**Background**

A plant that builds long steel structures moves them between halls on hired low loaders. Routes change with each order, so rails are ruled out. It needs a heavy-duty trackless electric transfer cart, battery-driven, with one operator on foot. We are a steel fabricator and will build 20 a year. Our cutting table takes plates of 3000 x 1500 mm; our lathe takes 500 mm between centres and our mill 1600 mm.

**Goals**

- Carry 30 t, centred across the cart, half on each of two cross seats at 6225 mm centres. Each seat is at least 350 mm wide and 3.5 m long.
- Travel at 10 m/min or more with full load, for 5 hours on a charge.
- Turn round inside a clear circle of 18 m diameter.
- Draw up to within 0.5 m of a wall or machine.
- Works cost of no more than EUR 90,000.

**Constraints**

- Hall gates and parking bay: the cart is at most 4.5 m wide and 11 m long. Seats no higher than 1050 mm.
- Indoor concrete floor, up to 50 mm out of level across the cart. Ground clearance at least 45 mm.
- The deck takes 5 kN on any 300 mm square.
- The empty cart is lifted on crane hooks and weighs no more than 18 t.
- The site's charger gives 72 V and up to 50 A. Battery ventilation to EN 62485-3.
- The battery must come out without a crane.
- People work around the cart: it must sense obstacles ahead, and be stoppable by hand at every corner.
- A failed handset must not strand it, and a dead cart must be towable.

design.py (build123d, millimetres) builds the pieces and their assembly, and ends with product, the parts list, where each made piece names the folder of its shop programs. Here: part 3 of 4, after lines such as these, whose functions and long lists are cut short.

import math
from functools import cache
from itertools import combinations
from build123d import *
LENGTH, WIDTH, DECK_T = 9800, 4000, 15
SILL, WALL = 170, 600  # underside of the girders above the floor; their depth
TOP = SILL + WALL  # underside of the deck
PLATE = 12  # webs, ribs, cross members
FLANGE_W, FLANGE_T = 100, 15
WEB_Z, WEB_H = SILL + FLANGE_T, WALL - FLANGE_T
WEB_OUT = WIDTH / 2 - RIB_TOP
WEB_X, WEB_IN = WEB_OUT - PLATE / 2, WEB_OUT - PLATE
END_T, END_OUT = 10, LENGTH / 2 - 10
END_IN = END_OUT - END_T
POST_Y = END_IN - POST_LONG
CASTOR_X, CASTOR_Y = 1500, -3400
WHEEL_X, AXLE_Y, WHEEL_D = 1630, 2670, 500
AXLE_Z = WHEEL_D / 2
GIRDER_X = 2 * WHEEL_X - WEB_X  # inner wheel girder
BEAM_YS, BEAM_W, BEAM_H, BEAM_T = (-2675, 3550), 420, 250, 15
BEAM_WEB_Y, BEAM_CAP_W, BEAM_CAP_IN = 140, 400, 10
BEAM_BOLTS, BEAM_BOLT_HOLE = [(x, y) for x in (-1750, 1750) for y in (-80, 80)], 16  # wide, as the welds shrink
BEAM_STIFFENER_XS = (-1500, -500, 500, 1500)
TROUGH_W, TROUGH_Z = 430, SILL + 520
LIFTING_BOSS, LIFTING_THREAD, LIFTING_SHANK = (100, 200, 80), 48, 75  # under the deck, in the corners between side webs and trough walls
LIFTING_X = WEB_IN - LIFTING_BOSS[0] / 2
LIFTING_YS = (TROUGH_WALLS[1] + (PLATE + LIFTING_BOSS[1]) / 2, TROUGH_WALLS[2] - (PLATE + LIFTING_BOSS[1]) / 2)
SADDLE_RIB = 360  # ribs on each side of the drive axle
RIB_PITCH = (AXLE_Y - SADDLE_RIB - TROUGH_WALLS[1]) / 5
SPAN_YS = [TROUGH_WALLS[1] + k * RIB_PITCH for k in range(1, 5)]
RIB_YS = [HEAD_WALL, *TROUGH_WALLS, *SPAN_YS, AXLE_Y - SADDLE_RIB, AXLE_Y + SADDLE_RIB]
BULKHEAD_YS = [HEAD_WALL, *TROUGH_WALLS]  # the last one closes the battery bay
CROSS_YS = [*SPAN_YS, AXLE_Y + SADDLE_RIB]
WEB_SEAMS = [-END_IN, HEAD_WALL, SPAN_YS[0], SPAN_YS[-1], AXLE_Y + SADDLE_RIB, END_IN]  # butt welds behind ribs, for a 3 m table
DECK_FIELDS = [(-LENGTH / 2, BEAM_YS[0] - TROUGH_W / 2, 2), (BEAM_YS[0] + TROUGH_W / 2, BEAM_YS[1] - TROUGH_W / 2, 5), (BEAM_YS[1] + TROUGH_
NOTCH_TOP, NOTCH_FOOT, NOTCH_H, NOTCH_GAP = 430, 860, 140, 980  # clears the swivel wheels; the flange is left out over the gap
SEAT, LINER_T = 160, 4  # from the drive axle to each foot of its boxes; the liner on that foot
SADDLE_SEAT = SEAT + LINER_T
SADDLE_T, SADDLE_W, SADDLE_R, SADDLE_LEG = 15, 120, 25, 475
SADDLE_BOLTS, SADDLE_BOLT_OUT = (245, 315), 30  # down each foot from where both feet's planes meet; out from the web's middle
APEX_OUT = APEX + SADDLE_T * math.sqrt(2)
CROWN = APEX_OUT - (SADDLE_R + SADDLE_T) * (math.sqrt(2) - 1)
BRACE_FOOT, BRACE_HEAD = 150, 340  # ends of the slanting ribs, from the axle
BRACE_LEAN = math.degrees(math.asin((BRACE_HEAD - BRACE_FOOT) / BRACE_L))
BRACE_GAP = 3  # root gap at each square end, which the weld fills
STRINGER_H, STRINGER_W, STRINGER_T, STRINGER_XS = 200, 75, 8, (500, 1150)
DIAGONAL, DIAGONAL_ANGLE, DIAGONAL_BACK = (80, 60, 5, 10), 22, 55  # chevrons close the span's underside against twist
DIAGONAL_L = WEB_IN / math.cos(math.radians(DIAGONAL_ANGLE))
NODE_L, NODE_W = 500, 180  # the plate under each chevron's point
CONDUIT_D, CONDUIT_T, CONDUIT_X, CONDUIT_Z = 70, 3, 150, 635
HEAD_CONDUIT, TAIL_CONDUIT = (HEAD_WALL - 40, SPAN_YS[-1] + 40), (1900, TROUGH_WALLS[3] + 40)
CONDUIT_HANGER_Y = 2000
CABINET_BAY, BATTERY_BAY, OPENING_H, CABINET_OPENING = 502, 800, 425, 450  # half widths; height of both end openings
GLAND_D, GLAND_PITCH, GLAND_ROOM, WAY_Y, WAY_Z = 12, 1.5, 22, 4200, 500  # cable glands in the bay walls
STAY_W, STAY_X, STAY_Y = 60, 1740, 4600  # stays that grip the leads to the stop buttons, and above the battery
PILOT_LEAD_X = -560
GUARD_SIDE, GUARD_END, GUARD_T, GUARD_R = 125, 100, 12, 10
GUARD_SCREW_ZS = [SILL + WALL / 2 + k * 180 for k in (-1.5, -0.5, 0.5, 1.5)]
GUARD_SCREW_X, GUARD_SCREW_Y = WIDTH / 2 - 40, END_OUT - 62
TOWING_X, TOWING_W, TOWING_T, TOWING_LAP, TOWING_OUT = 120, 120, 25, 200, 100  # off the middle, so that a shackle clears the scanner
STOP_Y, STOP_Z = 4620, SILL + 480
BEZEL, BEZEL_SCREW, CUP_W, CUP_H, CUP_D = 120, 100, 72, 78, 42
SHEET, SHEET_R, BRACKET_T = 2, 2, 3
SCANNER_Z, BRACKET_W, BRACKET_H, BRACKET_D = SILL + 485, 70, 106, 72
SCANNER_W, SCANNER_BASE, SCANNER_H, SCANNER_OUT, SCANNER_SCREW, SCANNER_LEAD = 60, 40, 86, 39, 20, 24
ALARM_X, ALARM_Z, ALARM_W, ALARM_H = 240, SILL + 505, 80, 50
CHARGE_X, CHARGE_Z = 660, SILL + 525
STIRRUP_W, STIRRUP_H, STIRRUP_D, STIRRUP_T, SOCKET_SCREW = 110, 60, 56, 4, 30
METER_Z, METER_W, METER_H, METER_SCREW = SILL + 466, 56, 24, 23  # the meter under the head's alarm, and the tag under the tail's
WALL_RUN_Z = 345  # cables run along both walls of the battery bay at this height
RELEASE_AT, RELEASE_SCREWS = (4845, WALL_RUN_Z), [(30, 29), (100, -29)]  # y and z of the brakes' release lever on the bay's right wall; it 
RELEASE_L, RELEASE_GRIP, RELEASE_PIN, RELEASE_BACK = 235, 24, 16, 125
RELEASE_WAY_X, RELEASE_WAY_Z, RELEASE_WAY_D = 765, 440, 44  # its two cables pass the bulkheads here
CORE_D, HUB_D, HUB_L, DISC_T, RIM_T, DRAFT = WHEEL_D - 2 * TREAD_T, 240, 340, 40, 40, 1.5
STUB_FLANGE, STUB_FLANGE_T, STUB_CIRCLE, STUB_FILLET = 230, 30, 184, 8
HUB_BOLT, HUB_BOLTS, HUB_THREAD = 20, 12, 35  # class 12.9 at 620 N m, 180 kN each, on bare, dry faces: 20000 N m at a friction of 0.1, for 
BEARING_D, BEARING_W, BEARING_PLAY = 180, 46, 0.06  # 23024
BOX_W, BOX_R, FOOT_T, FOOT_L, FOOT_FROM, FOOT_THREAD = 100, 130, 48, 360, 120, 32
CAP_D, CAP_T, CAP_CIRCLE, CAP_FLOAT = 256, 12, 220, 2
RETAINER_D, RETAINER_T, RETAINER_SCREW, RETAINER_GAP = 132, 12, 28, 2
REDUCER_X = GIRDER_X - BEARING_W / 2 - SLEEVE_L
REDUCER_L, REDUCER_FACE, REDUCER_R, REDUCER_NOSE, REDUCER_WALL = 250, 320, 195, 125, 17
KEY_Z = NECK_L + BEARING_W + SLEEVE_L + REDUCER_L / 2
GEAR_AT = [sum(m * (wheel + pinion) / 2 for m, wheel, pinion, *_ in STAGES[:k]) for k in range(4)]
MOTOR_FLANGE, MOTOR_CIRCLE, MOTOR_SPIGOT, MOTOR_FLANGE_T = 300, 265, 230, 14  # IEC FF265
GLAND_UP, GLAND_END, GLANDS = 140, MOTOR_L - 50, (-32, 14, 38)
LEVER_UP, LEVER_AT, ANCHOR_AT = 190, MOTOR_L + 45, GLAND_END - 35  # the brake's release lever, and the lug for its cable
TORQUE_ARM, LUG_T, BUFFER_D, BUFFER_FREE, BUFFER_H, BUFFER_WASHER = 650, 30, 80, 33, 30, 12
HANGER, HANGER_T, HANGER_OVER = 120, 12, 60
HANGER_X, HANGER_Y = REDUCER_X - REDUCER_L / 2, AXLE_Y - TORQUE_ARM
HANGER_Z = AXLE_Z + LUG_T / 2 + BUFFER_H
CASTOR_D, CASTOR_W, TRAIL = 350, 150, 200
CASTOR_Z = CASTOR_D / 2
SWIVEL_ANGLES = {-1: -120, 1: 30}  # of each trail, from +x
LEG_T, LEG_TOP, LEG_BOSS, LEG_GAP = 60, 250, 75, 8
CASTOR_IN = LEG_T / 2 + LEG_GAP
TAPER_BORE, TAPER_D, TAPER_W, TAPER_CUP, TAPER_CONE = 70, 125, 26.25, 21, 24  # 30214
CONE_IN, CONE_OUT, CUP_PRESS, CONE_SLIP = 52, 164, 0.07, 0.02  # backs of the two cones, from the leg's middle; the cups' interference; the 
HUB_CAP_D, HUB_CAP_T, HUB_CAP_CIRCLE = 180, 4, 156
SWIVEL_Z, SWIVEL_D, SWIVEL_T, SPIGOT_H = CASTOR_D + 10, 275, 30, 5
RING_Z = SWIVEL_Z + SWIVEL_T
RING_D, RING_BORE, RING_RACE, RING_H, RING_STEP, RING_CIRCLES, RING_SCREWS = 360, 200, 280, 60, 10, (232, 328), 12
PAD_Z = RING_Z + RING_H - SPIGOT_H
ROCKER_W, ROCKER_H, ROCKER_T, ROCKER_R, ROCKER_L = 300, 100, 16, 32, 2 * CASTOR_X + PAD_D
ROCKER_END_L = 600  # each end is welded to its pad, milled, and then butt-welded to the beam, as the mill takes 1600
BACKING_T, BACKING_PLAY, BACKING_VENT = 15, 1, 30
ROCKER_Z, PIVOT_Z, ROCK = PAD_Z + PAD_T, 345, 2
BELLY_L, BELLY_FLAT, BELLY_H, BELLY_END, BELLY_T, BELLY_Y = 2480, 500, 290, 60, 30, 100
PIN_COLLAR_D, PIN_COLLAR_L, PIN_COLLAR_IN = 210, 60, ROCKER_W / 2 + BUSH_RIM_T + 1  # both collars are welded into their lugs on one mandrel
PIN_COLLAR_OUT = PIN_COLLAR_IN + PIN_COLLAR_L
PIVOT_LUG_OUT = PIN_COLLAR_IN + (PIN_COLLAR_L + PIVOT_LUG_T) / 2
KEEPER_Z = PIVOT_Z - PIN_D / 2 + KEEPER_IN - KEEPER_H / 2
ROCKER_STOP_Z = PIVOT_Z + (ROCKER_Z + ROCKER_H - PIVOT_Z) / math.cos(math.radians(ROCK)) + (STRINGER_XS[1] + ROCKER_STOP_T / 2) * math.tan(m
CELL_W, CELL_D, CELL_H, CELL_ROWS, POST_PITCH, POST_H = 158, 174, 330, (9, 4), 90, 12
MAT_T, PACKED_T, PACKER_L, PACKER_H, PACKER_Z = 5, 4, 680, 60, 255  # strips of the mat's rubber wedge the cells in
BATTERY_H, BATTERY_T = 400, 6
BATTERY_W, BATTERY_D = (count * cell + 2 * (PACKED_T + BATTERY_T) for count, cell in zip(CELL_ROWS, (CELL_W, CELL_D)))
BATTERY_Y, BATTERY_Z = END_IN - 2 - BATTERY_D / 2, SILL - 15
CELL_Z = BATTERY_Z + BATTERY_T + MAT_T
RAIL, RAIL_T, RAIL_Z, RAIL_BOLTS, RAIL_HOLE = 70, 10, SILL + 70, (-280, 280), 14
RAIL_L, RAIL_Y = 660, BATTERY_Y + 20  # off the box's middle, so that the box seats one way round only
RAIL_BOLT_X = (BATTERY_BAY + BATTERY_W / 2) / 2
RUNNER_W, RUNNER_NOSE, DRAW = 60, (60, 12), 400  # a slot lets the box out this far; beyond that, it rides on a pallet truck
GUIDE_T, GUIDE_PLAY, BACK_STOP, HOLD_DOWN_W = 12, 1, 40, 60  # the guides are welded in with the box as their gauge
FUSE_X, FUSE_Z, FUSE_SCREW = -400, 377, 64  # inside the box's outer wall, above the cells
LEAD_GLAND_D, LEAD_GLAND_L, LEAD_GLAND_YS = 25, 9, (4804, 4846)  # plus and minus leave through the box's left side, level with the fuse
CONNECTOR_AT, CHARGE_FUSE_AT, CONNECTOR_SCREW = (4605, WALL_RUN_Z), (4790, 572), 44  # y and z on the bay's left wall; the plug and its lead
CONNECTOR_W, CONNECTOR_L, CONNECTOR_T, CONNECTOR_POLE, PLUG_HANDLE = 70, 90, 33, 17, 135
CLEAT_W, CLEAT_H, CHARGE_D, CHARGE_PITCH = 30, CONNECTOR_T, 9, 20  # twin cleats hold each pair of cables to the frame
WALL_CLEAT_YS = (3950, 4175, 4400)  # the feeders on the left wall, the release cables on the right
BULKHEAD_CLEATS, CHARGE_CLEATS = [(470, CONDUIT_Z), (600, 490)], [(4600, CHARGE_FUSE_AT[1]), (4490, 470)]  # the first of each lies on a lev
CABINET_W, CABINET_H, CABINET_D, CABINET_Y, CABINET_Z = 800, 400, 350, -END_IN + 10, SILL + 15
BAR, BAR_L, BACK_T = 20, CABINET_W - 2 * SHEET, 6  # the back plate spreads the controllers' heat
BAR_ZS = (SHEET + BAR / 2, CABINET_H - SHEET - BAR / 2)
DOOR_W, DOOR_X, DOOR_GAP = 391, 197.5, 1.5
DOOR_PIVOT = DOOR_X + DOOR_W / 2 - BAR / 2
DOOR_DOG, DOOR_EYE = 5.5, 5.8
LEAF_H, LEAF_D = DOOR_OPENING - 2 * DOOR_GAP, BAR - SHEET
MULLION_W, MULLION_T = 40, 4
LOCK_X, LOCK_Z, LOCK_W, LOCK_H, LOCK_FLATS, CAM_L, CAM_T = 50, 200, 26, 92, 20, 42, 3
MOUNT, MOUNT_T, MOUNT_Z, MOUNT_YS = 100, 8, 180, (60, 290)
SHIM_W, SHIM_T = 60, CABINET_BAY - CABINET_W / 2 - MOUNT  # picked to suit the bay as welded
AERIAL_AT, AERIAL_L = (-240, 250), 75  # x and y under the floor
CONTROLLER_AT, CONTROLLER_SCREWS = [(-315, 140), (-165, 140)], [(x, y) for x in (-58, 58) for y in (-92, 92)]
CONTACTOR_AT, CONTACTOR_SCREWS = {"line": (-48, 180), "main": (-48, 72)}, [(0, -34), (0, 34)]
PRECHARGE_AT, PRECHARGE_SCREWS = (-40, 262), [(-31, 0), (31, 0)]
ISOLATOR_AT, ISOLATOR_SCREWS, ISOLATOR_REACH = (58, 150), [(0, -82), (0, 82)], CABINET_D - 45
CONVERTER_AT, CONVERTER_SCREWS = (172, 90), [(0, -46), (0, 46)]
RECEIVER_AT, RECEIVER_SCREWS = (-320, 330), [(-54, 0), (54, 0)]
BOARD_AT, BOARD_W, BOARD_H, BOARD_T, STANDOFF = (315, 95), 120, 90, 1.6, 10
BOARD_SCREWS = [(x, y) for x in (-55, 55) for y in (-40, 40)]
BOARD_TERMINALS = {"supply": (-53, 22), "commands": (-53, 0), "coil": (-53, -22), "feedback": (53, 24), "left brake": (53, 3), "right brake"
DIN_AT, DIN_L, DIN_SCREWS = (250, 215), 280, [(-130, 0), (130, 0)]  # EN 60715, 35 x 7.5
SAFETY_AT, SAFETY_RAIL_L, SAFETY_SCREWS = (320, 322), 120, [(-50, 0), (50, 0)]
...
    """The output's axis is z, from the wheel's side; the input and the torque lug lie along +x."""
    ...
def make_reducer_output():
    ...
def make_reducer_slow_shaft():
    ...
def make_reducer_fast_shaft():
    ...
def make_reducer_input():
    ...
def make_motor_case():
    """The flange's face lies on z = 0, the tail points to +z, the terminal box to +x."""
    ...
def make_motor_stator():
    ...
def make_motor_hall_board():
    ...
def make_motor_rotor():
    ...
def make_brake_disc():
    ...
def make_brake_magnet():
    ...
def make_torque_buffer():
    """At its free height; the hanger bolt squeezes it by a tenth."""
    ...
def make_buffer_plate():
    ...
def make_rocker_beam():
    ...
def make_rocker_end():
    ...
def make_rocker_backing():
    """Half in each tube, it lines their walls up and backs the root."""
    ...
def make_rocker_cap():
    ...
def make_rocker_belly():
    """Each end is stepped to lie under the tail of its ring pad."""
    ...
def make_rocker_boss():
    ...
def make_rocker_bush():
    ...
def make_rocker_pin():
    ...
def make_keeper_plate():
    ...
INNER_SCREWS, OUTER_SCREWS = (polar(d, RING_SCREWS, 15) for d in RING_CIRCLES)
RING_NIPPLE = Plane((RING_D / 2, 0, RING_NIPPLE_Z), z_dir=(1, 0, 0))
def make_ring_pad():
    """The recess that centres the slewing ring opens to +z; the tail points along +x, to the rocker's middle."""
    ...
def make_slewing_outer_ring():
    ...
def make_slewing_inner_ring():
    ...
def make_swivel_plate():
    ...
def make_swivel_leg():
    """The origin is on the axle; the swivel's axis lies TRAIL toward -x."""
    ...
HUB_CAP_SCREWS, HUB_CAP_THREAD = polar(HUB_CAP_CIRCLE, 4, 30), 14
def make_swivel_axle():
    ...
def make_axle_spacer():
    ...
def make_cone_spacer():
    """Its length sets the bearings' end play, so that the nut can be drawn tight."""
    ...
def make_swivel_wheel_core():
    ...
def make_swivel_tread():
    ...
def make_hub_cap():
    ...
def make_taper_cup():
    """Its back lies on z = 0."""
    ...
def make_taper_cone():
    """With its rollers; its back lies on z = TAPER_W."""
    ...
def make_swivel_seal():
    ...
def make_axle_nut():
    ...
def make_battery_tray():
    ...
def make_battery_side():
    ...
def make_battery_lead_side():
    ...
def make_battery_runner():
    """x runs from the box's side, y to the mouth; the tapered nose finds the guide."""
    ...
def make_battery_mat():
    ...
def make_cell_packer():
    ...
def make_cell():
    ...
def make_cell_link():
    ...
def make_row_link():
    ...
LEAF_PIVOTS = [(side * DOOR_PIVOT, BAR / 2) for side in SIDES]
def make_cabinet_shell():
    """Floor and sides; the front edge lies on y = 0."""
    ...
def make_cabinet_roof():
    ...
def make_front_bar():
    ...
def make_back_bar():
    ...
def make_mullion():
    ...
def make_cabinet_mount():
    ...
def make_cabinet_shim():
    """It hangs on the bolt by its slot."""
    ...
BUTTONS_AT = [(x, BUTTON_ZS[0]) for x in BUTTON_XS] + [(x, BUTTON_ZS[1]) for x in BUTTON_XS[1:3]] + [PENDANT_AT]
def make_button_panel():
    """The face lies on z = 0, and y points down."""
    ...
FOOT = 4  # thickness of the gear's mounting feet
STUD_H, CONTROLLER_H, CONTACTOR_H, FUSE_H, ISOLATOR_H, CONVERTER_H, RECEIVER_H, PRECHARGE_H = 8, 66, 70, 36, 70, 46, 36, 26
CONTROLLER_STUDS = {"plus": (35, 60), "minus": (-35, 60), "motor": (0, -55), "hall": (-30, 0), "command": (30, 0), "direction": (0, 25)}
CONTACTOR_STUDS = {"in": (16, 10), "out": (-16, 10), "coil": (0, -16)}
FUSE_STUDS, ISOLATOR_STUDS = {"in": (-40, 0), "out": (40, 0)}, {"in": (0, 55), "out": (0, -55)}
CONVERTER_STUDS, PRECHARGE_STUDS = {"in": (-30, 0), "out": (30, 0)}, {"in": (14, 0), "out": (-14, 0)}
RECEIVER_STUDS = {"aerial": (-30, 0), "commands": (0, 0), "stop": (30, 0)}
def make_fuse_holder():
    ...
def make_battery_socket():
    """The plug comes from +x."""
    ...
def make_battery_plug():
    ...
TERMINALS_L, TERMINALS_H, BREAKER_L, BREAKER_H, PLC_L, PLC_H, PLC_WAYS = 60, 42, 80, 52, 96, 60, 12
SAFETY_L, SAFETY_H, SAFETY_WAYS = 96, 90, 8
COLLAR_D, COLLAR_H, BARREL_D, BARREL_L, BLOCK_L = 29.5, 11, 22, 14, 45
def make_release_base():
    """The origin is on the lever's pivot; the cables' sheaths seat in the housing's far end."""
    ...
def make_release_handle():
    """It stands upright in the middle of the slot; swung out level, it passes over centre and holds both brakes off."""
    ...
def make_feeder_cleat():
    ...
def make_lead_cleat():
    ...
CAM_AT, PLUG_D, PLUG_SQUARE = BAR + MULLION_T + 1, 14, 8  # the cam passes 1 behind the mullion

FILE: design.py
def make_lock_plug():
    with BuildPart() as plug:
        with Locations((0, 0, 6.1)):
            Cylinder(10, 4, align=UP)
            Box(3, 20, 24, align=UP)  # key
            Cylinder(PLUG_D / 2, CAM_AT + 6.1, align=DOWN)
        Box(PLUG_SQUARE, PLUG_SQUARE, CAM_AT + CAM_T - 0.2, align=DOWN)
        with Locations(Plane((0, 0, -CAM_AT - CAM_T), z_dir=(0, 0, -1))):
            Hole(5 / 2, 14)
    return plug.part


def make_lock_nut():
    return hexagon(27, 4, BARREL_D)


def make_lock_cam():
    with BuildPart() as cam:
        with BuildSketch(Plane.XY.offset(-CAM_AT)):
            with Locations((9 - (CAM_L + 9) / 2, 0)):
                RectangleRounded(CAM_L + 9, 18, 6)
            Rectangle(PLUG_SQUARE + 0.1, PLUG_SQUARE + 0.1, mode=Mode.SUBTRACT)
        extrude(amount=-CAM_T)
    return cam.part


# ================================================================ Fasteners


def hexagon(flats, height, bore=0):
    with BuildPart() as head:
        with BuildSketch():
            RegularPolygon(flats / 2, 6, major_radius=False)
        extrude(amount=height)
        Cone(flats / 2 + 1.7 * height, flats / 2 - 0.2, height, align=UP, mode=Mode.INTERSECT)
        if bore:
            Hole(bore / 2)
    return head.part


def flange_head(d):
    flats, height, flange, edge = FLANGE_HEADS[d]
    drive = hexagon(flats, height)
    with BuildPart() as head:
        Cylinder(flange / 2, edge, align=UP)
        with Locations((0, 0, edge)):
            Cone(flange / 2, flats / 2 - 0.5, (flange - flats) / 4, align=UP)
        add(drive)
    return head.part


@cache
def screw(standard, d, length):
    """The head bears on z = 0, the shank points down."""
    head = hexagon(*HEXAGONS[d]) if standard == "ISO4017" else flange_head(d) if standard == "DIN6921" else None
    with BuildPart() as bolt:
        Cylinder(d / 2, length, align=DOWN)
        chamfer(bolt.edges().group_by(Axis.Z)[0], min(0.6, d / 8))
        if head:
            add(head)
        else:
            if standard == "ISO4762":
                (across, key), height = SOCKET_HEADS[d], d
                Cylinder(across / 2, height, align=UP)
                chamfer(bolt.edges().group_by(Axis.Z)[-1], d / 12)
            else:
                across, height, key = BUTTON_HEADS[d]
                Cylinder(across / 2, height, align=UP)
                fillet(bolt.edges().group_by(Axis.Z)[-1], 0.85 * height)
            if standard == "ISO7380-2":
                Cylinder(1.27 * across / 2, height / 7, align=UP)  # collar
            with BuildSketch(Plane.XY.offset(height)):
                RegularPolygon(key / 2, 6, major_radius=False)
            extrude(amount=-0.55 * height, mode=Mode.SUBTRACT)
    return bolt.part


SCREWS = {  # name: standard, thread, length
    "Saddle bolt": ("ISO4017", 20, 50), "Hanger bolt": ("ISO4017", 20, 140),
    "Hub bolt": ("ISO4762", HUB_BOLT, 60), "Shaft end bolt": ("ISO4017", 16, 40), "Keeper bolt": ("ISO4017", 16, 40),
    "Cap bolt": ("ISO4017", 12, 30), "Motor bolt": ("ISO4017", 12, 30),
    "Beam bolt": ("DIN6921", 12, 30), "Battery bolt": ("DIN6921", 10, 20), "Battery stop screw": ("DIN6921", 10, 20), "Cabinet bolt": ("DIN6921", 8, 25),
    "Inner ring screw": ("ISO4762", 14, 70), "Outer ring screw": ("ISO4762", 14, 70),
    "Guard screw": ("ISO7380-2", 8, 20), "Hub cap screw": ("ISO7380", 6, 12), "Back plate screw": ("ISO7380", 6, 16), "Controller screw": ("ISO7380", 6, 10),
    "Cleat screw": ("ISO7380", 6, 45), "Release screw": ("ISO7380", 6, 16),
    "Bezel screw": ("ISO7380", 5, 10), "Bracket screw": ("ISO7380", 5, 10), "Gear screw": ("ISO7380", 5, 10), "Holder screw": ("ISO7380", 5, 10), "Cam screw": ("ISO7380", 5, 10),
    "Entry screw": ("ISO7380", 5, 16), "Din rail screw": ("ISO7380", 5, 8), "Socket screw": ("ISO7380", 4, 8), "Scanner screw": ("ISO7380", 4, 10), "Meter screw": ("ISO7380", 3, 10), "Board screw": ("ISO7380", 3, 6),
}
LOCKED = ("Saddle bolt", "Hub bolt", "Shaft end bolt", "Keeper bolt", "Cap bolt", "Motor bolt", "Beam bolt", "Battery bolt", "Battery stop screw", "Cabinet bolt", "Inner ring screw", "Outer ring screw", "Guard screw", "Hub cap screw", "Controller screw", "Cam screw", "Cleat screw", "Release screw")  # they turn, shake or bear on something soft


def make_hanger_nut():
    body, collar = hexagon(30, 18, 20), turned([(10, 18), (14.1, 18), (14.1, 21), (12, 24), (10, 24)])
    with BuildPart() as nut:
        add([body, collar])
    return nut.part


def make_saddle_washer():
    return turned([(21 / 2, 0), (37 / 2, 0), (37 / 2, 3), (21 / 2, 3)])


def make_cable_gland():
    body = hexagon(15, 3.5)
    with BuildPart() as gland:
        with Locations((0, 0, 5.5)):
            Cylinder(16.7 / 2, 16.5, align=UP)
        fillet(gland.edges().group_by(Axis.Z)[-1], 3)
        with Locations((0, 0, -8)):
            Cylinder(GLAND_D / 2, 14, align=UP)
        add(body)
        Hole(7 / 2)
    return gland.part


def make_lead_gland():
    body, cap = hexagon(30, 6), hexagon(30, 14)
    with BuildPart() as gland:
        with Locations((0, 0, -LEAD_GLAND_L)):
            Cylinder(LEAD_GLAND_D / 2, LEAD_GLAND_L + 30, align=UP)
        fillet(gland.edges().group_by(Axis.Z)[-1], 3)
        add([body, Pos(0, 0, 11) * cap])
        Hole(POWER_D / 2)
    return gland.part


def make_door_pivot():
    """ISO 4028 M8; the door turns on its dog point, which points up."""
    with BuildPart() as pivot:
        Cylinder(8 / 2, 21, align=DOWN)
        Cylinder(DOOR_DOG / 2, 4, align=UP)
        with BuildSketch(Plane.XY.offset(-21)):
            RegularPolygon(2, 6, major_radius=False)
        extrude(amount=4, mode=Mode.SUBTRACT)
    return pivot.part


def make_board_standoff():
    body = hexagon(5.5, STANDOFF)
    with BuildPart() as standoff:
        add(body)
        Cylinder(3 / 2, 6, align=DOWN)
        with Locations((0, 0, STANDOFF)):
            Hole(3 / 2, 7)
    return standoff.part


def make_grease_nipple():
    body = hexagon(11, 3)
    with BuildPart() as nipple:
        add(body)
        Cylinder(10 / 2, 5.5, align=DOWN)
        Cylinder(2.45, 7, align=UP)
        with Locations((0, 0, 7.25)):
            Sphere(3.25)
    return nipple.part


def make_eye_bolt():
    """DIN 580 M16; its ring lies in the plane of the sling, along the beam."""
    with BuildPart() as eye:
        Cylinder(16 / 2, 27, align=DOWN)
        Cylinder(35 / 2, 5, align=UP)
        with Locations((0, 0, 5)):
            Cone(17, 4, 7, align=UP)
        with Locations((0, 0, 30.5)):
            Torus(24.5, 7, rotation=(90, 0, 0))
    return eye.part


def make_lifting_point():
    """Its ring swivels and folds; here it lies down along +x."""
    with BuildPart() as point:
        Cylinder(LIFTING_THREAD / 2, LIFTING_SHANK, align=DOWN)
        Cylinder(50, 50, align=UP)
        with Locations((95, 0, 25)):
            Torus(60, 12)
    return point.part


# ================================================================ Places

X, Y, Z = Vector(1, 0, 0), Vector(0, 1, 0), Vector(0, 0, 1)
CORNERS = [(side, end) for side in SIDES for end in SIDES]
COPIES = {}  # name: its placed copies, the left side first


def at(x, y, z, z_dir=Z, x_dir=None):
    return Plane((x, y, z), x_dir or (Z if abs(z_dir.X) > 0.5 else X), z_dir).location


def lengthwise(x, y, z, way=1):
    """An upright plate whose x runs along the cart."""
    return at(x, y, z, way * X, way * Y)


def crosswise(x, y, z, side=1):
    """An upright plate whose x runs across the cart."""
    return at(x, y, z, -side * Y, side * X)


def on(places, points, z=0, z_dir=Z):
    """The same points in each of the places."""
    return [place * at(x, y, z, z_dir) for place in places for x, y in points]


def lifted(places, z, z_dir=Z):
    return on(places, [(0, 0)], z, z_dir)


def copies(make, places, name=None):
    piece, name = make(), name or make.__name__.removeprefix("make_").replace("_", " ").capitalize()
    COPIES[name] = [place * piece for place in places]
    return COPIES[name]


def screws(name, places):
    COPIES[name] = [place * screw(*SCREWS[name]) for place in places]
    return COPIES[name]


def full(name):
    return f"{name}, thread lock" if name in LOCKED else name


def every(*names):
    return [f"{full(name)}-{k + 1}" for name in names for k in range(len(COPIES[name]))]


def kind(copy):
    return copy.rsplit("-", 1)[0].removesuffix(", thread lock")


def share(k, count, *names):
    """The copies of each name that fall to the k-th of several like units."""
    return [copy for name in names for n, copy in enumerate(every(name)) if n * count // len(COPIES[name]) == k]


def shape_of(copy):
    return COPIES[kind(copy)][int(copy.rsplit("-", 1)[1]) - 1]


def seams(*names, how="weld", gap=0.15):
    """A join wherever two of these pieces meet along a seam."""
    boxes = {copy: shape_of(copy).bounding_box() for copy in every(*names)}
    shared = lambda a, b: sorted(min(p, q) - max(u, v) for u, v, p, q in zip(a.min, b.min, a.max, b.max))
    near = [(a, b) for a, b in combinations(boxes, 2) if (common := shared(boxes[a], boxes[b]))[0] > -gap and common[1] > 1 and common[2] > 25]
    return [[a, b, how] for a, b in near if shape_of(a).distance_to(shape_of(b)) < gap]


def pairs(first, second, how):
    """Joins each copy of the first name to the copy of the second that it belongs to."""
    return [[copy, f"{second}-{n * len(COPIES[second]) // len(COPIES[first]) + 1}", how] for n, copy in enumerate(every(first))]


def put(which, way, travel):
    return [{"put": list(which), "from": list(way), "travel": travel}]


def singly(which, way, travel):
    return [step for copy in which for step in put([copy], way, travel)]


def axially(which, travel=None, way=1, then=()):
    """Steps that bring copies in along their own axes; a screw comes from its length away, and then is the rest of a longer way out."""
    steps = {}
    for copy in which:
        axis = tuple(round(way * v, 6) + 0 for v in Plane(shape_of(copy).location).z_dir)
        steps.setdefault((axis, travel or SCREWS[kind(copy)][2] + 2), []).append(copy)
    return [{"put": same, "path": [list(move) for move in (far * Vector(axis), *then)]} if then else put(same, axis, far)[0] for (axis, far), same in steps.items()]


def group(name, first, steps):
    return [{"group": name, "steps": [{"put": list(first)}, *steps]}]


def made(material, finish, *names):
    return {name: {"folder": name.lower().replace(" ", "_"), "material": material, "finish": finish} for name in names}


def bought(what, finish, grams, **more):
    return {"bought": what, "finish": finish, "grams": grams, **more}


def thread(d, start, end, male=False, pitch=None):
    return {"male": male, "d": d, "pitch": pitch or PITCH[d], "from": list(start), "to": list(end)}


def cable(d, finish, *corners, on_panel=0, bend=4):
    """A cable through these corners, each bent at so many diameters where there is room; the first on_panel lie on the button panel, the rest on the frame."""
    points = [Vector(corner) for corner in corners]
    runs = [b - a for a, b in zip(points, points[1:])]
    through = [(points[0], runs[0])]
    for corner, before, after in zip(points[1:], runs, runs[1:]):
        room = min(run.length * (0.95 if run in (runs[0], runs[-1]) else 0.49) for run in (before, after))
        back = min(room, max(bend * d * math.tan(math.radians(before.get_angle(after)) / 2), 2 * d))
        through += [(corner - before.normalized() * back, before), (corner + after.normalized() * back, after)]
    through.append((points[-1], runs[-1]))
    return {"d": d, "finish": finish, "through": [["panel" if k < 2 * on_panel - 1 else "frame", [round(v, 1) for v in point], [round(v, 4) for v in way.normalized()]] for k, (point, way) in enumerate(through)]}


# Frame
webs = [[lengthwise(side * WEB_X, start, WEB_Z) for side in SIDES] for start in WEB_SEAMS[:-1]]
girders = [(side * x, side * out) for side in SIDES for x, out in ((WEB_X, 1), (GIRDER_X, -1))]  # each girder with the way that it faces
boxes = [at(x, AXLE_Y, AXLE_Z, out * X, out * Y + Z) for x, out in girders]
lean = math.radians(BRACE_LEAN)
braces = [at(side * WEB_OUT, AXLE_Y + end * BRACE_FOOT, APEX_OUT - BRACE_FOOT, Vector(0, -side * math.cos(lean), side * end * math.sin(lean)), side * X) * Pos(0, BRACE_GAP) for side, end in CORNERS]
decks = [[Pos(0, start + (k + 0.5) * (end - start) / strips, TOP) for k in range(strips)] for start, end, strips in DECK_FIELDS]
slant = math.radians(DIAGONAL_ANGLE)

diagonals = [at(side * WEB_IN, y - DIAGONAL_BACK, WEB_Z + DIAGONAL[1] / 2, Vector(side * math.cos(slant), math.sin(slant)), Vector(-side * math.sin(slant), math.cos(slant))) * Pos(0, 0, -DIAGONAL_L) for side in SIDES for y in SPAN_YS]
end_halves = {(side, end): [crosswise(0, end * (END_IN + END_T / 2), SILL, side)] for side, end in CORNERS}
guards = [at(side * WIDTH / 2, end * END_OUT, SILL + WALL / 2, -side * end * Z, -end * Y) for side, end in CORNERS]
guard_screws = [place for side, end in CORNERS for z in GUARD_SCREW_ZS for place in (at(side * (WIDTH / 2 + GUARD_T), end * GUARD_SCREW_Y, z, side * X), at(side * GUARD_SCREW_X, end * (END_OUT + GUARD_T), z, end * Y))]
beams = [Pos(0, y, TROUGH_Z) for y in BEAM_YS]

# Fittings
cups = [lengthwise(side * (WEB_OUT - CUP_D), end * STOP_Y, STOP_Z, side) for side, end in CORNERS]
brackets = [crosswise(0, end * END_OUT, SCANNER_Z, -end) for end in SIDES]
scanners = [bracket * at(0, BRACKET_T, SCANNER_OUT, Y) for bracket in brackets]
stirrups = [crosswise(-end * x, end * (END_IN - STIRRUP_D), z, -end) for end, x, z in ((-1, ALARM_X, ALARM_Z), (1, ALARM_X, ALARM_Z), (1, CHARGE_X, CHARGE_Z))]
meter, tag = ([crosswise(-end * ALARM_X, end * END_OUT, METER_Z, -end)] for end in SIDES)
stays = [*[lengthwise(side * STAY_X, end * STOP_Y, STOP_Z, -side) for side, end in CORNERS], *[crosswise(x, STAY_Y, STOP_Z) for x in (PILOT_LEAD_X, -ALARM_X, 0)]]
ways = [lengthwise(side * (bay + PLATE), end * WAY_Y, WAY_Z, side) for side in SIDES for end, bay in zip(SIDES, (CABINET_BAY, BATTERY_BAY))]
release = lengthwise(BATTERY_BAY, *RELEASE_AT, -1)


def axles(*xs, way=1):
    """Places on both drive axles, facing outward."""
    return [at(side * x, AXLE_Y, AXLE_Z, side * way * X) for side in SIDES for x in xs]


def saddle_bolting(out):
    """Places on the saddle bolts, this far from the drive axle and facing away from it."""
    return [box * place for box in boxes for down in SADDLE_BOLTS for place in (at(SEAT - down, out, SADDLE_BOLT_OUT, Y), at(out, SEAT - down, SADDLE_BOLT_OUT, X))]


# Drive units
gear_axes = [[at(side * REDUCER_X, AXLE_Y - y, AXLE_Z, -side * X) for side in SIDES] for y in GEAR_AT]
idle_stubs, drive_stubs = axles(WHEEL_X + HUB_L / 2), axles(WHEEL_X - HUB_L / 2, way=-1)
hub_faces = [place for pair in zip(idle_stubs, drive_stubs) for place in pair]
liners = [box * place for box in boxes for place in (at(0, SEAT + LINER_T / 2, 0, -Y, X), at(SEAT + LINER_T / 2, 0, 0, X, Y))]
motors = lifted(gear_axes[3], REDUCER_FACE)
retainers = [place for pair in zip(axles(WEB_X + BEARING_W / 2), axles(REDUCER_X - REDUCER_L, way=-1)) for place in pair]
drive_seals = [place for outer, inner in (boxes[:2], boxes[2:]) for place in (*lifted([outer, inner], -BOX_W / 2), inner * at(0, 0, BOX_W / 2 + CAP_T, -Z))]
lugs = [Pos(side * HANGER_X, HANGER_Y, AXLE_Z) for side in SIDES]
LUG_UNDER = -LUG_T / 2 - BUFFER_H

# Rocker and swivels
pivot = [crosswise(0, CASTOR_Y, PIVOT_Z)]
collars = [crosswise(0, CASTOR_Y + end * PIN_COLLAR_IN, PIVOT_Z, -end) for end in SIDES]
pads = [Pos(side * CASTOR_X, CASTOR_Y) for side in SIDES]
swivels = [pad * Rot(0, 0, SWIVEL_ANGLES[side]) for pad, side in zip(pads, SIDES)]
outer_rings = [pad * at(0, 0, RING_Z, Z, side * X) for pad, side in zip(pads, SIDES)]  # the nipple faces the notch
legs = [swivel * crosswise(TRAIL, 0, CASTOR_Z) for swivel in swivels]
hubs = [swivel * at(TRAIL, 0, CASTOR_Z, way * Y) for swivel in swivels for way in SIDES]
taper_bearings = [hub * place for hub in hubs for place in (at(0, 0, CONE_IN + TAPER_W, -Z), at(0, 0, CONE_OUT - TAPER_W))]

# Battery
POST_Z = CELL_Z + CELL_H + POST_H
cell_xs, cell_ys = ([(k - (count - 1) / 2) * pitch for k in range(count)] for count, pitch in zip(CELL_ROWS, (CELL_W, CELL_D)))
END_POST = cell_xs[-1] + POST_PITCH / 2
battery = [Pos(0, BATTERY_Y)]
cells = [Pos(x, BATTERY_Y + y, CELL_Z) * Rot(0, 0, 180 * row) for row, y in enumerate(cell_ys) for x in cell_xs]  # every second row is turned round, so that each link joins plus to minus
packers = [*[crosswise(x * BATTERY_W / 4, BATTERY_Y + end * (BATTERY_D / 2 - BATTERY_T), BATTERY_Z + PACKER_Z, end) for end in SIDES for x in SIDES],
           *[lengthwise(side * (BATTERY_W / 2 - BATTERY_T), BATTERY_Y, BATTERY_Z + PACKER_Z, -side) for side in SIDES]]
main_fuse = crosswise(FUSE_X, BATTERY_Y + BATTERY_D / 2 - BATTERY_T, BATTERY_Z + FUSE_Z)
connector, charge_fuse = (lengthwise(-BATTERY_BAY, *place) for place in (CONNECTOR_AT, CHARGE_FUSE_AT))
battery_sides = [lengthwise(side * (BATTERY_W - BATTERY_T) / 2, BATTERY_Y, BATTERY_Z) for side in SIDES]
lead_glands = on(battery_sides[:1], [(y - BATTERY_Y, FUSE_Z) for y in LEAD_GLAND_YS], BATTERY_T / 2)
BAY_BACK = BULKHEAD_YS[-1] + PLATE / 2
feeder_cleats = [*[crosswise(-x, BAY_BACK, z, -1) * Rot(0, 0, 90 * k) for k, (x, z) in enumerate(BULKHEAD_CLEATS)], *[lengthwise(-BATTERY_BAY, y, WALL_RUN_Z) for y in WALL_CLEAT_YS]]
lead_cleats = [*[lengthwise(-BATTERY_BAY, *place) * Rot(0, 0, 90 * k) for k, place in enumerate(CHARGE_CLEATS)], *[lengthwise(BATTERY_BAY, y, WALL_RUN_Z, -1) for y in WALL_CLEAT_YS[1:]]]

# Cabinet
cabinet = Pos(0, CABINET_Y, CABINET_Z)
front, back = [cabinet * crosswise(0, 0, 0)], [cabinet * crosswise(0, CABINET_D, 0)]
buttons = on(front, BUTTONS_AT)
lock = on(front, [(LOCK_X, LOCK_Z)])
stop_buttons = [*lifted(cups, SHEET), buttons[2]]
board_screws = shifted(BOARD_AT, BOARD_SCREWS)
mounts = [cabinet * lengthwise(side * CABINET_BAY, y, MOUNT_Z, side) for side in SIDES for y in MOUNT_YS]
aerial = [cabinet * at(*AERIAL_AT, 0, -Z)]
pivots = [cabinet * at(x, y, CABINET_H / 2 - way * (LEAF_H / 2 + play), way * Z) for x, y in LEAF_PIVOTS for way, play in ((1, 0), (-1, 0.2))]
boots = [place for unit, studs, height, names in (*[(unit, CONTROLLER_STUDS, CONTROLLER_H, ("plus", "minus")) for unit in CONTROLLER_AT], *[(unit, CONTACTOR_STUDS, CONTACTOR_H, ("in", "out")) for unit in CONTACTOR_AT.values()], (ISOLATOR_AT, ISOLATOR_STUDS, ISOLATOR_H, ("in", "out")))
         for place in on(back, shifted(unit, [studs[name] for name in names]), height)]


# ================================================================ Cables


def gear(x, y, out):
    """A point in the cabinet, by its place on the back plate."""
    return Vector(x, CABINET_Y + CABINET_D - out, CABINET_Z + y)


def studs_of(place, studs, height):
    return {name: (place[0] + x, place[1] + y, height + STUD_H) for name, (x, y) in studs.items()}


def rail_way(x, y, length, height, ways, pitch):
    return lambda k, row: (x + (k - (ways - 1) / 2) * pitch, y + row * 0.375 * length, height)


terminal = rail_way(TERMINALS_X, DIN_AT[1], TERMINALS_L, TERMINALS_H, TERMINAL_WAYS, TERMINAL_PITCH)
breaker = rail_way(BREAKER_X, DIN_AT[1], BREAKER_L, BREAKER_H, 1, 0)
plc = rail_way(PLC_X, DIN_AT[1], PLC_L, PLC_H, PLC_WAYS, 9)
safety = rail_way(*SAFETY_AT, SAFETY_L, SAFETY_H, SAFETY_WAYS, 8)
board = {name: (BOARD_AT[0] + x, BOARD_AT[1] + y, STANDOFF + BOARD_T + 3) for name, (x, y) in BOARD_TERMINALS.items()}
main_out, main_in = ((main_fuse * Pos(*end, FUSE_H + STUD_H)).position for end in FUSE_STUDS.values())
charge_out, charge_in = ((charge_fuse * Pos(*end, FUSE_H + 5)).position for end in FUSE_STUDS.values())
socket_plus, socket_minus, plug_plus, plug_minus = ((connector * Pos(x, way * CONNECTOR_POLE, CONNECTOR_T / 2)).position for x in (-CONNECTOR_L / 2, 1.5 * CONNECTOR_L) for way in (1, -1))
minus_pole, plus_pole = (Vector(-END_POST, BATTERY_Y + cell_ys[row], POST_Z + POWER_D / 2) for row in (0, -1))
charge_plus, charge_minus, charge_pilot = (Vector(x - CHARGE_X, END_IN - STIRRUP_D + STIRRUP_T, CHARGE_Z + z) for x, z in ((-5, 2), (5, 2), (0, -6)))
controllers = [studs_of(place, CONTROLLER_STUDS, CONTROLLER_H) for place in CONTROLLER_AT]
line, main = (studs_of(place, CONTACTOR_STUDS, CONTACTOR_H) for place in CONTACTOR_AT.values())
isolator, precharge = studs_of(ISOLATOR_AT, ISOLATOR_STUDS, ISOLATOR_H), studs_of(PRECHARGE_AT, PRECHARGE_STUDS, PRECHARGE_H)
converter, receiver = studs_of(CONVERTER_AT, CONVERTER_STUDS, CONVERTER_H), studs_of(RECEIVER_AT, RECEIVER_STUDS, RECEIVER_H)
operators = [(x, z, CABINET_D - SHEET - BLOCK_L) for x, z in BUTTONS_AT]
power_holes, signal_holes = shifted(ENTRY_AT[0], [(x, 0) for x, d in POWER_HOLES]), shifted(ENTRY_AT[1], SIGNAL_HOLES)
power_lanes = shifted((-CONDUIT_X, CONDUIT_Z), [(-14, 0), (14, 0), (0, -21), (0, 21)])
signal_lanes = shifted((CONDUIT_X, CONDUIT_Z), polar(44, 10))
BEHIND, MOUTH = -130, 130  # where cables turn, behind the back plate and outside a conduit
LEAD_Z, CROSSING_X, CROSSING_Z = BATTERY_Z + FUSE_Z, -520, 556  # the battery's leads lie on its links, and minus crosses over plus; all pass under the opening's top
ON_WALL = BATTERY_BAY - CLEAT_H / 2  # cables in the cleats of the bay's walls
RED, BLACK, ORANGE, GREY, BLUE = "red plastic", "black rubber", "orange plastic", "grey plastic", "blue plastic"


def jumper(d, finish, start, end, out, *via, on_panel=0):
    return cable(d, finish, gear(*start), *[gear(x, y, out) for x, y, *_ in (start, *via, end)], gear(*end), on_panel=on_panel)


def loom(start, end, k):
    """From the button panel down its hinge, where it twists in a slack bow, and along the floor."""
    x, out, floor = 25 + 12 * k - DOOR_PIVOT, 265 - 12 * k, 34
    return cable(8, GREY, gear(*start), gear(*start[:2], out), gear(x, start[1] - 60, out), gear(x + 30, 140, out - 70), gear(x, floor, out - 40), gear(end[0], floor, out - 40), gear(*end[:2], out - 40), gear(*end), on_panel=3)


def lead(d, finish, start, out, hole, *outside):
    """From the gear through a hole of the cable entry."""
    return cable(d, finish, gear(*start), gear(*start[:2], out), gear(*hole, out), gear(*hole, BEHIND), *outside)


def ducted(lane, end):
    return [(lane[0], HEAD_CONDUIT[0] - MOUTH, lane[1]), (lane[0], end + MOUTH, lane[1])]


def to_motor(k, gland, lane):
    end = (motors[k] * Pos(GLAND_UP, GLANDS[gland], GLAND_END)).position
    x = SIDES[k] * (330 - 45 * gland)
    return [*ducted(lane, HEAD_CONDUIT[1]), (x, TAIL_CONDUIT[0], end.Z), (x, end.Y, end.Z), end]


def bowden(k):
    """From the release lever along the wall, through the bulkheads and the cross web to its brake's lever."""
    off = SIDES[k] * CHARGE_PITCH / 2
    start, lever = (release * Pos(RELEASE_BACK, off, CLEAT_H / 2)).position, (motors[k] * Pos(LEVER_UP, 0, LEVER_AT)).position
    z, turn = RELEASE_WAY_Z + off, CROSS_YS[-1] - 200
    across = [(RELEASE_WAY_X, turn, z), (lever.X - 250, turn, z)] if k == 0 else [(RELEASE_WAY_X, turn, z)]
    return cable(8, BLACK, start, (start.X, WALL_CLEAT_YS[1] - 80, start.Z), (RELEASE_WAY_X, BAY_BACK + 80, z), *across, (lever.X + 250 * SIDES[k], lever.Y, lever.Z), lever, bend=15)


def to_plug(gland, pole):
    """Out through a gland of the battery box, and down the slot to the plug."""
    y = LEAD_GLAND_YS[gland]
    return [(pole.X, y, LEAD_Z), (pole.X, y, pole.Z), pole]


def to_battery(pole, lane):
    """From the conduit through the cleats of the bulkhead and the left wall to the socket."""
    (level_x, level_z), (drop_x, _) = BULKHEAD_CLEATS
    y, off = BAY_BACK + CLEAT_H / 2, pole.Z - WALL_RUN_Z
    return [*ducted(lane, TAIL_CONDUIT[1]), (70 - level_x, y, level_z + off), (-drop_x - off, y, level_z + off), (-drop_x - off, y, pole.Z), (pole.X, y, pole.Z), pole]


def charging(way, y, pole):
    """From this station along the left wall, through both cleats and down to the back of the socket; plus lies inside the bend."""
    (_, level_z), (drop_y, drop_z) = CHARGE_CLEATS
    z, drop = level_z + way * CHARGE_PITCH / 2, drop_y - way * CHARGE_PITCH / 2
    return [(-ON_WALL, y, z), (-ON_WALL, drop, z), (-ON_WALL, drop, drop_z - 35), (pole.X + 24, drop, pole.Z), pole + (POWER_D + CHARGE_D) / 2 * X]


def to_stop(side, end):
    """From the gland in the bay wall to a stop button."""
    return [(side * 1400, end * WAY_Y, WAY_Z), (side * (STAY_X - 100), end * STOP_Y, STOP_Z), (side * (WEB_OUT - CUP_D - BLOCK_L), end * STOP_Y, STOP_Z)]


def to_scanner(end, y):
    return [(0, y, SCANNER_Z + SCANNER_LEAD), (0, end * (END_OUT + SCANNER_OUT - SCANNER_W / 2), SCANNER_Z + SCANNER_LEAD)]


def to_alarm(end, y):
    return [(-end * ALARM_X, y, ALARM_Z), (-end * ALARM_X, end * (END_IN - STIRRUP_D - BLOCK_L), ALARM_Z)]


def over_battery(x):
    return [(x, WAY_Y, STOP_Z), (x, STAY_Y + 50, STOP_Z)]


if __name__ == "__main__":
    assembly = Compound(children=[
        *copies(make_head_web, webs[0]),  # Head web
        *copies(make_swivel_web, webs[1]),  # Swivel web
        *copies(make_span_web, webs[2]),  # Span web
        *copies(make_drive_web, webs[3]),  # Drive web
        *copies(make_tail_web, webs[4]),  # Tail web
        *copies(make_head_flange, [at(side * WEB_X, HEAD_FLANGE_L / 2 - POST_Y, SILL, Z, Y) for side in SIDES]),  # Head flange
        *copies(make_span_flange, [at(side * WEB_X, CASTOR_Y + NOTCH_GAP / 2, SILL, Z, Y) for side in SIDES]),  # Span flange
        *copies(make_tail_flange, [at(side * WEB_X, POST_Y, SILL, Z, -Y) for side in SIDES]),  # Tail flange
        *copies(make_rib, [crosswise(side * WEB_OUT, y, WEB_Z, side) for side in SIDES for y in RIB_YS]),  # Rib
        *copies(make_crown_rib, [crosswise(x + out * PLATE / 2, AXLE_Y, CROWN, out) for x, out in girders]),  # Crown rib
        *copies(make_slanting_rib, braces),  # Slanting rib
        *copies(make_saddle, on(boxes, [(SADDLE_SEAT, SADDLE_SEAT)])),  # Saddle
        *copies(make_bulkhead, [crosswise(0, y, WEB_Z, side) for side in SIDES for y in BULKHEAD_YS[:-1]]),  # Bulkhead
        *copies(make_battery_bulkhead, [crosswise(0, BULKHEAD_YS[-1], WEB_Z, side) for side in SIDES]),  # Battery bulkhead
        *copies(make_cross_web, [crosswise(0, y, WEB_Z, side) for side in SIDES for y in CROSS_YS]),  # Cross web
        *copies(make_cross_flange, [Pos(0, y, SILL) for y in BULKHEAD_YS + SPAN_YS]),  # Cross flange
        *copies(make_node_plate, [Pos(0, y - RIB_PITCH + (FLANGE_W + NODE_W) / 2, SILL) for y in SPAN_YS]),  # Node plate
        *copies(make_diagonal, diagonals),  # Diagonal
        *copies(make_span_stringer, [at(side * x, sum(BEAM_YS) / 2, TOP - STRINGER_H / 2, -side * Y, Z) for side in SIDES for x in STRINGER_XS]),  # Span stringer
        *copies(make_head_stringer, [at(side * STRINGER_XS[1], HEAD_BAY_L / 2 - END_IN, TOP - STRINGER_H / 2, -side * Y, Z) for side in SIDES]),  # Head stringer
        *copies(make_wheel_girder, [lengthwise(side * GIRDER_X, SPAN_YS[-1] + PLATE / 2, WEB_Z) for side in SIDES]),  # Wheel girder
        *copies(make_wheel_box_wall, [crosswise(side * WHEEL_X, y, WEB_Z) for side in SIDES for y in (HANGER_Y, AXLE_Y - SADDLE_RIB)]),  # Wheel box wall
        *copies(make_trough_rib, [lengthwise(side * x, y, WEB_Z) for y in BEAM_YS for side in SIDES for x in (CABINET_BAY + PLATE / 2, STRINGER_XS[1])]),  # Trough rib
        *copies(make_trough_floor, lifted(beams, -FLANGE_T)),  # Trough floor
        *copies(make_lifting_boss, [Pos(side * LIFTING_X, y, TOP) for y in LIFTING_YS for side in SIDES]),  # Lifting boss
        *copies(make_cabinet_bay_wall, [lengthwise(side * (CABINET_BAY + PLATE / 2), -END_IN, WEB_Z) for side in SIDES]),  # Cabinet bay wall
        *copies(make_battery_bay_wall, [lengthwise(side * (BATTERY_BAY + PLATE / 2), END_IN, WEB_Z, -1) for side in SIDES]),  # Battery bay wall
        *copies(make_pivot_gusset, [lengthwise(side * (CABINET_BAY + PLATE / 2), CASTOR_Y + end * PIVOT_LUG_OUT, TOP, end) for side, end in CORNERS]),  # Pivot gusset
        *copies(make_pivot_lug, [crosswise(0, CASTOR_Y + end * PIVOT_LUG_OUT, PIVOT_Z, -end) for end in SIDES]),  # Pivot lug
        *copies(make_pivot_collar, collars),  # Pivot collar
        *copies(make_rocker_stop, [lengthwise(side * STRINGER_XS[1], CASTOR_Y, ROCKER_STOP_Z) for side in SIDES]),  # Rocker stop
        *copies(make_head_conduit, [at(side * CONDUIT_X, HEAD_CONDUIT[0], CONDUIT_Z, Y) for side in SIDES]),  # Head conduit
        *copies(make_tail_conduit, [at(side * CONDUIT_X, TAIL_CONDUIT[0], CONDUIT_Z, Y) for side in SIDES]),  # Tail conduit
        *copies(make_conduit_bush, [at(side * CONDUIT_X, y, CONDUIT_Z, way * Y) for ends in (HEAD_CONDUIT, TAIL_CONDUIT) for side in SIDES for y, way in zip(ends, SIDES)]),  # Conduit bush
        *copies(make_conduit_hanger, [crosswise(0, CONDUIT_HANGER_Y, CONDUIT_Z)]),  # Conduit hanger
        *copies(make_cable_stay, stays),  # Cable stay
        *copies(make_cable_gland, [*stays, *ways, *lifted(meter, -END_T, -Z), *on(brackets, [(0, SCANNER_LEAD)], 0, -Z)]),  # Cable gland
        *copies(make_torque_hanger, [at(side * (GIRDER_X - PLATE / 2), HANGER_Y, HANGER_Z + HANGER / 2, -side * X) for side in SIDES]),  # Torque hanger
        *copies(make_battery_rail, [at(side * BATTERY_BAY, RAIL_Y, RAIL_Z, -side * Y, -side * X) for side in SIDES]),  # Battery rail
        *copies(make_battery_guide, [at(side * BATTERY_BAY, RAIL_Y, RAIL_Z + GUIDE_T / 2, -side * Z, -side * X) for side in SIDES]),  # Battery guide
        *copies(make_hold_down, [at(side * (BATTERY_BAY - HOLD_DOWN_W / 2), RAIL_Y - BACK_STOP / 2, RAIL_Z + GUIDE_T, Z, Y) for side in SIDES]),  # Hold down
        *copies(make_release_base, [release]),  # Release base
        *copies(make_release_handle, [release]),  # Release handle
        *screws("Release screw", on([release], RELEASE_SCREWS, FOOT)),  # Release screw, thread lock
        *copies(make_head_deck, decks[0]),  # Head deck
        *copies(make_lifting_deck, [decks[1][0], decks[1][-1] * Rot(0, 0, 180)]),  # Lifting deck
        *copies(make_span_deck, decks[1][1:-1]),  # Span deck
        *copies(make_tail_deck, decks[2]),  # Tail deck
        *copies(make_towing_eye, [at(end * TOWING_X, end * LENGTH / 2, TOP + DECK_T, Z, end * X) for end in SIDES]),  # Towing eye
        *copies(make_lifting_point, [at(side * LIFTING_X, y, TOP + DECK_T, Z, -side * X) for y in LIFTING_YS for side in SIDES]),  # Lifting point
        *copies(make_left_head_plate, end_halves[-1, -1]),  # Left head plate
        *copies(make_right_head_plate, end_halves[1, -1]),  # Right head plate
        *copies(make_left_tail_plate, end_halves[-1, 1]),  # Left tail plate
        *copies(make_right_tail_plate, end_halves[1, 1]),  # Right tail plate
        *copies(make_corner_post, [at(side * WIDTH / 2, end * POST_Y, SILL + WALL / 2, side * end * Z, end * Y) for side, end in CORNERS]),  # Corner post
        *copies(make_window_stirrup, stirrups),  # Window stirrup
        *copies(make_corner_guard, guards),  # Corner guard
        *screws("Guard screw", guard_screws),  # Guard screw, thread lock

        *copies(make_beam_base, beams),  # Beam base
        *copies(make_beam_top, lifted(beams, BEAM_H - BEAM_T)),  # Beam top
        *copies(make_beam_web, [beam * crosswise(0, way * BEAM_WEB_Y + PLATE / 2, BEAM_H / 2) for beam in beams for way in SIDES]),  # Beam web
        *copies(make_beam_cap, [beam * lengthwise(side * (WIDTH / 2 - BEAM_CAP_IN - BEAM_T / 2), 0, BEAM_T) for beam in beams for side in SIDES]),  # Beam cap
        *copies(make_beam_stiffener, [beam * lengthwise(x, 0, BEAM_T) for beam in beams for x in BEAM_STIFFENER_XS]),  # Beam stiffener
        *copies(make_eye_pad, on(beams, EYES, BEAM_H - BEAM_T)),  # Eye pad
        *copies(make_eye_bolt, on(beams, EYES, BEAM_H)),  # Eye bolt
        *screws("Beam bolt", on(beams, BEAM_BOLTS, -FLANGE_T, -Z)),  # Beam bolt, thread lock

        *copies(make_idle_stub, idle_stubs),  # Idle stub
        *copies(make_drive_stub, drive_stubs),  # Drive stub
        *screws("Hub bolt", on(hub_faces, HUB_SCREWS, STUB_FLANGE_T)),  # Hub bolt, thread lock
        *copies(make_drive_key, [place * Rot(0, 0, turn) for place in lifted(drive_stubs, KEY_Z) for turn in (0, 180)]),  # Drive key
        *copies(make_drive_wheel_core, axles(WHEEL_X)),  # Drive wheel core
        *copies(make_drive_tread, axles(WHEEL_X)),  # Drive tread
        *copies(make_spacer_sleeve, axles(REDUCER_X)),  # Spacer sleeve
        *copies(make_shaft_retainer, retainers),  # Shaft retainer
        *screws("Shaft end bolt", on(retainers, RETAINER_SCREWS, RETAINER_T)),  # Shaft end bolt, thread lock
        *copies(make_bearing_box, boxes),  # Bearing box
        *copies(make_saddle_liner, liners),  # Saddle liner
        *copies(make_roller_bearing_outer_ring, boxes),  # Roller bearing outer ring
        *copies(make_roller_bearing_inner_ring, boxes),  # Roller bearing inner ring
        *copies(make_drive_seal, drive_seals),  # Drive seal
        *copies(make_blind_cap, lifted(boxes[::2], BOX_W / 2)),  # Blind cap
        *copies(make_seal_cap, lifted(boxes[1::2], BOX_W / 2)),  # Seal cap
        *screws("Cap bolt", on(boxes, CAP_SCREWS, BOX_W / 2 + CAP_T)),  # Cap bolt, thread lock
        *copies(make_grease_nipple, [*[box * BOX_NIPPLE.location for box in boxes], *[ring * RING_NIPPLE.location for ring in outer_rings]]),  # Grease nipple
        *screws("Saddle bolt", saddle_bolting(SADDLE_SEAT + SADDLE_T + 3)),  # Saddle bolt, thread lock
        *copies(make_saddle_washer, saddle_bolting(SADDLE_SEAT + SADDLE_T)),  # Saddle washer
        *copies(make_reducer_case, [at(side * REDUCER_X, AXLE_Y, AXLE_Z, -side * X, -Y) for side in SIDES]),  # Reducer case

        *copies(make_reducer_output, gear_axes[0]),  # Reducer output
        *copies(make_reducer_slow_shaft, gear_axes[1]),  # Reducer slow shaft
        *copies(make_reducer_fast_shaft, gear_axes[2]),  # Reducer fast shaft
        *copies(make_reducer_input, gear_axes[3]),  # Reducer input
        *copies(make_motor_case, motors),  # Motor case
        *copies(make_motor_stator, motors),  # Motor stator
        *copies(make_motor_hall_board, motors),  # Motor hall board
        *copies(make_motor_rotor, motors),  # Motor rotor
        *copies(make_brake_disc, motors),  # Brake disc
        *copies(make_brake_magnet, motors),  # Brake magnet
        *screws("Motor bolt", on(motors, MOTOR_SCREWS, MOTOR_FLANGE_T)),  # Motor bolt, thread lock
        *copies(make_torque_buffer, [lug * Pos(0, 0, z) for lug in lugs for z in (-LUG_UNDER - BUFFER_H / 2, LUG_UNDER + BUFFER_H / 2)]),  # Torque buffer
        *copies(make_buffer_plate, lifted(lugs, LUG_UNDER - BUFFER_WASHER)),  # Buffer plate
        *screws("Hanger bolt", lifted(lugs, LUG_UNDER - BUFFER_WASHER, -Z)),  # Hanger bolt
        *copies(make_hanger_nut, lifted(lugs, HANGER_Z + HANGER_T - AXLE_Z)),  # Hanger nut

        *copies(make_rocker_beam, [at(0, CASTOR_Y, ROCKER_Z + ROCKER_H / 2, X, Y)]),  # Rocker beam
        *copies(make_rocker_end, [at(side * (ROCKER_L - ROCKER_END_L) / 2, CASTOR_Y, ROCKER_Z + ROCKER_H / 2, side * X, Y) for side in SIDES]),  # Rocker end
        *copies(make_rocker_backing, [at(side * (ROCKER_L / 2 - ROCKER_END_L), CASTOR_Y, ROCKER_Z + (ROCKER_H - BACKING_PLAY) / 2, X, Y) for side in SIDES]),  # Rocker backing
        *copies(make_rocker_cap, [at(side * ROCKER_L / 2, CASTOR_Y, ROCKER_Z + ROCKER_H / 2, side * X, Y) for side in SIDES]),  # Rocker cap
        *copies(make_rocker_belly, [crosswise(0, CASTOR_Y + end * BELLY_Y, PIVOT_Z) for end in SIDES]),  # Rocker belly
        *copies(make_rocker_boss, pivot),  # Rocker boss
        *copies(make_rocker_bush, [at(0, CASTOR_Y + end * ROCKER_W / 2, PIVOT_Z, end * Y) for end in SIDES]),  # Rocker bush
        *copies(make_rocker_pin, pivot),  # Rocker pin
        *copies(make_keeper_plate, on(pivot, [(0, KEEPER_Z - PIVOT_Z)], PIN_COLLAR_OUT)),  # Keeper plate
        *screws("Keeper bolt", on(pivot, KEEPER_SCREWS, PIN_COLLAR_OUT + PLATE)),  # Keeper bolt, thread lock
        *copies(make_ring_pad, [pad * at(0, 0, PAD_Z, -Z, -side * X) for pad, side in zip(pads, SIDES)]),  # Ring pad
        *copies(make_slewing_outer_ring, outer_rings),  # Slewing outer ring
        *copies(make_slewing_inner_ring, lifted(swivels, RING_Z)),  # Slewing inner ring
        *screws("Outer ring screw", on(pads, OUTER_SCREWS, RING_Z + RING_STEP, -Z)),  # Outer ring screw, thread lock
        *screws("Inner ring screw", on(swivels, INNER_SCREWS, RING_Z + RING_H - RING_STEP)),  # Inner ring screw, thread lock
        *copies(make_swivel_plate, lifted(swivels, SWIVEL_Z)),  # Swivel plate
        *copies(make_swivel_leg, legs),  # Swivel leg
        *copies(make_swivel_axle, legs),  # Swivel axle
        *copies(make_axle_spacer, lifted(hubs, LEG_T / 2)),  # Axle spacer
        *copies(make_cone_spacer, lifted(hubs, CONE_IN + TAPER_CONE)),  # Cone spacer
        *copies(make_swivel_wheel_core, lifted(hubs, CASTOR_IN)),  # Swivel wheel core
        *copies(make_swivel_tread, lifted(hubs, CASTOR_IN + CASTOR_W / 2)),  # Swivel tread
        *copies(make_swivel_seal, lifted(hubs, CASTOR_IN)),  # Swivel seal
        *copies(make_taper_cup, taper_bearings),  # Taper cup
        *copies(make_taper_cone, taper_bearings),  # Taper cone
        *copies(make_axle_nut, lifted(hubs, CONE_OUT)),  # Axle nut
        *copies(make_hub_cap, lifted(hubs, CASTOR_IN + CASTOR_W)),  # Hub cap
        *screws("Hub cap screw", on(hubs, HUB_CAP_SCREWS, CASTOR_IN + CASTOR_W + HUB_CAP_T)),  # Hub cap screw, thread lock

        *copies(make_battery_tray, lifted(battery, BATTERY_Z)),  # Battery tray
        *copies(make_battery_lead_side, battery_sides[:1]),  # Battery lead side
        *copies(make_battery_side, battery_sides[1:]),  # Battery side
        *copies(make_lead_gland, lead_glands),  # Lead gland
        *copies(make_battery_runner, [at(side * BATTERY_W / 2, RAIL_Y, RAIL_Z + RAIL_T / 2, side * Z, side * X) for side in SIDES]),  # Battery runner
        *copies(make_battery_mat, lifted(battery, BATTERY_Z + BATTERY_T)),  # Battery mat
        *copies(make_cell_packer, packers),  # Cell packer
        *copies(make_cell, cells),  # Cell
        *copies(make_cell_link, on(battery, [(x + CELL_W / 2, y) for y in cell_ys for x in cell_xs[:-1]], POST_Z)),  # Cell link
        *copies(make_row_link, [at((-1) ** k * END_POST, BATTERY_Y + y + CELL_D / 2, POST_Z, Z, Y) for k, y in enumerate(cell_ys[:-1])]),  # Row link
        *screws("Battery bolt", [at(side * RAIL_BOLT_X, RAIL_Y + y, RAIL_Z - RAIL_T, -Z) for side in SIDES for y in RAIL_BOLTS]),  # Battery bolt, thread lock
        *screws("Battery stop screw", [at(side * RAIL_BOLT_X, RAIL_Y + DRAW / 2, RAIL_Z - RAIL_T, -Z) for side in SIDES]),  # Battery stop screw, thread lock
        *copies(make_fuse_holder, [main_fuse], "Main fuse"),  # Main fuse
        *copies(make_fuse_holder, [charge_fuse], "Charge fuse"),  # Charge fuse
        *copies(make_battery_socket, [connector]),  # Battery socket
        *copies(make_battery_plug, [connector]),  # Battery plug
        *screws("Holder screw", on([main_fuse, charge_fuse], FUSE_SCREWS, FOOT) + on([connector], CONNECTOR_SCREWS, FOOT)),  # Holder screw
        *copies(make_feeder_cleat, feeder_cleats),  # Feeder cleat
        *copies(make_lead_cleat, lead_cleats),  # Lead cleat
        *screws("Cleat screw", lifted(feeder_cleats + lead_cleats, CLEAT_H)),  # Cleat screw, thread lock

        *copies(make_cabinet_shell, [cabinet]),  # Cabinet shell
        *copies(make_cabinet_roof, lifted([cabinet], CABINET_H - SHEET)),  # Cabinet roof
        *copies(make_front_bar, [cabinet * Pos(0, BAR / 2, z) for z in BAR_ZS]),  # Front bar
        *copies(make_back_bar, on(back, [(0, z) for z in BAR_ZS], BAR / 2)),  # Back bar
        *copies(make_mullion, on(front, [(0, SHEET)], -BAR - MULLION_T / 2)),  # Mullion
        *copies(make_cabinet_mount, [cabinet * at(side * (CABINET_W + MOUNT) / 2, y, MOUNT_Z, Z, side * X) for side in SIDES for y in MOUNT_YS]),  # Cabinet mount
        *copies(make_cabinet_shim, lifted(mounts, -SHIM_T)),  # Cabinet shim
        *screws("Cabinet bolt", lifted(mounts, PLATE)),  # Cabinet bolt, thread lock
        *copies(make_button_panel, on(front, [(-DOOR_X, CABINET_H / 2)], 0, -Z)),  # Button panel
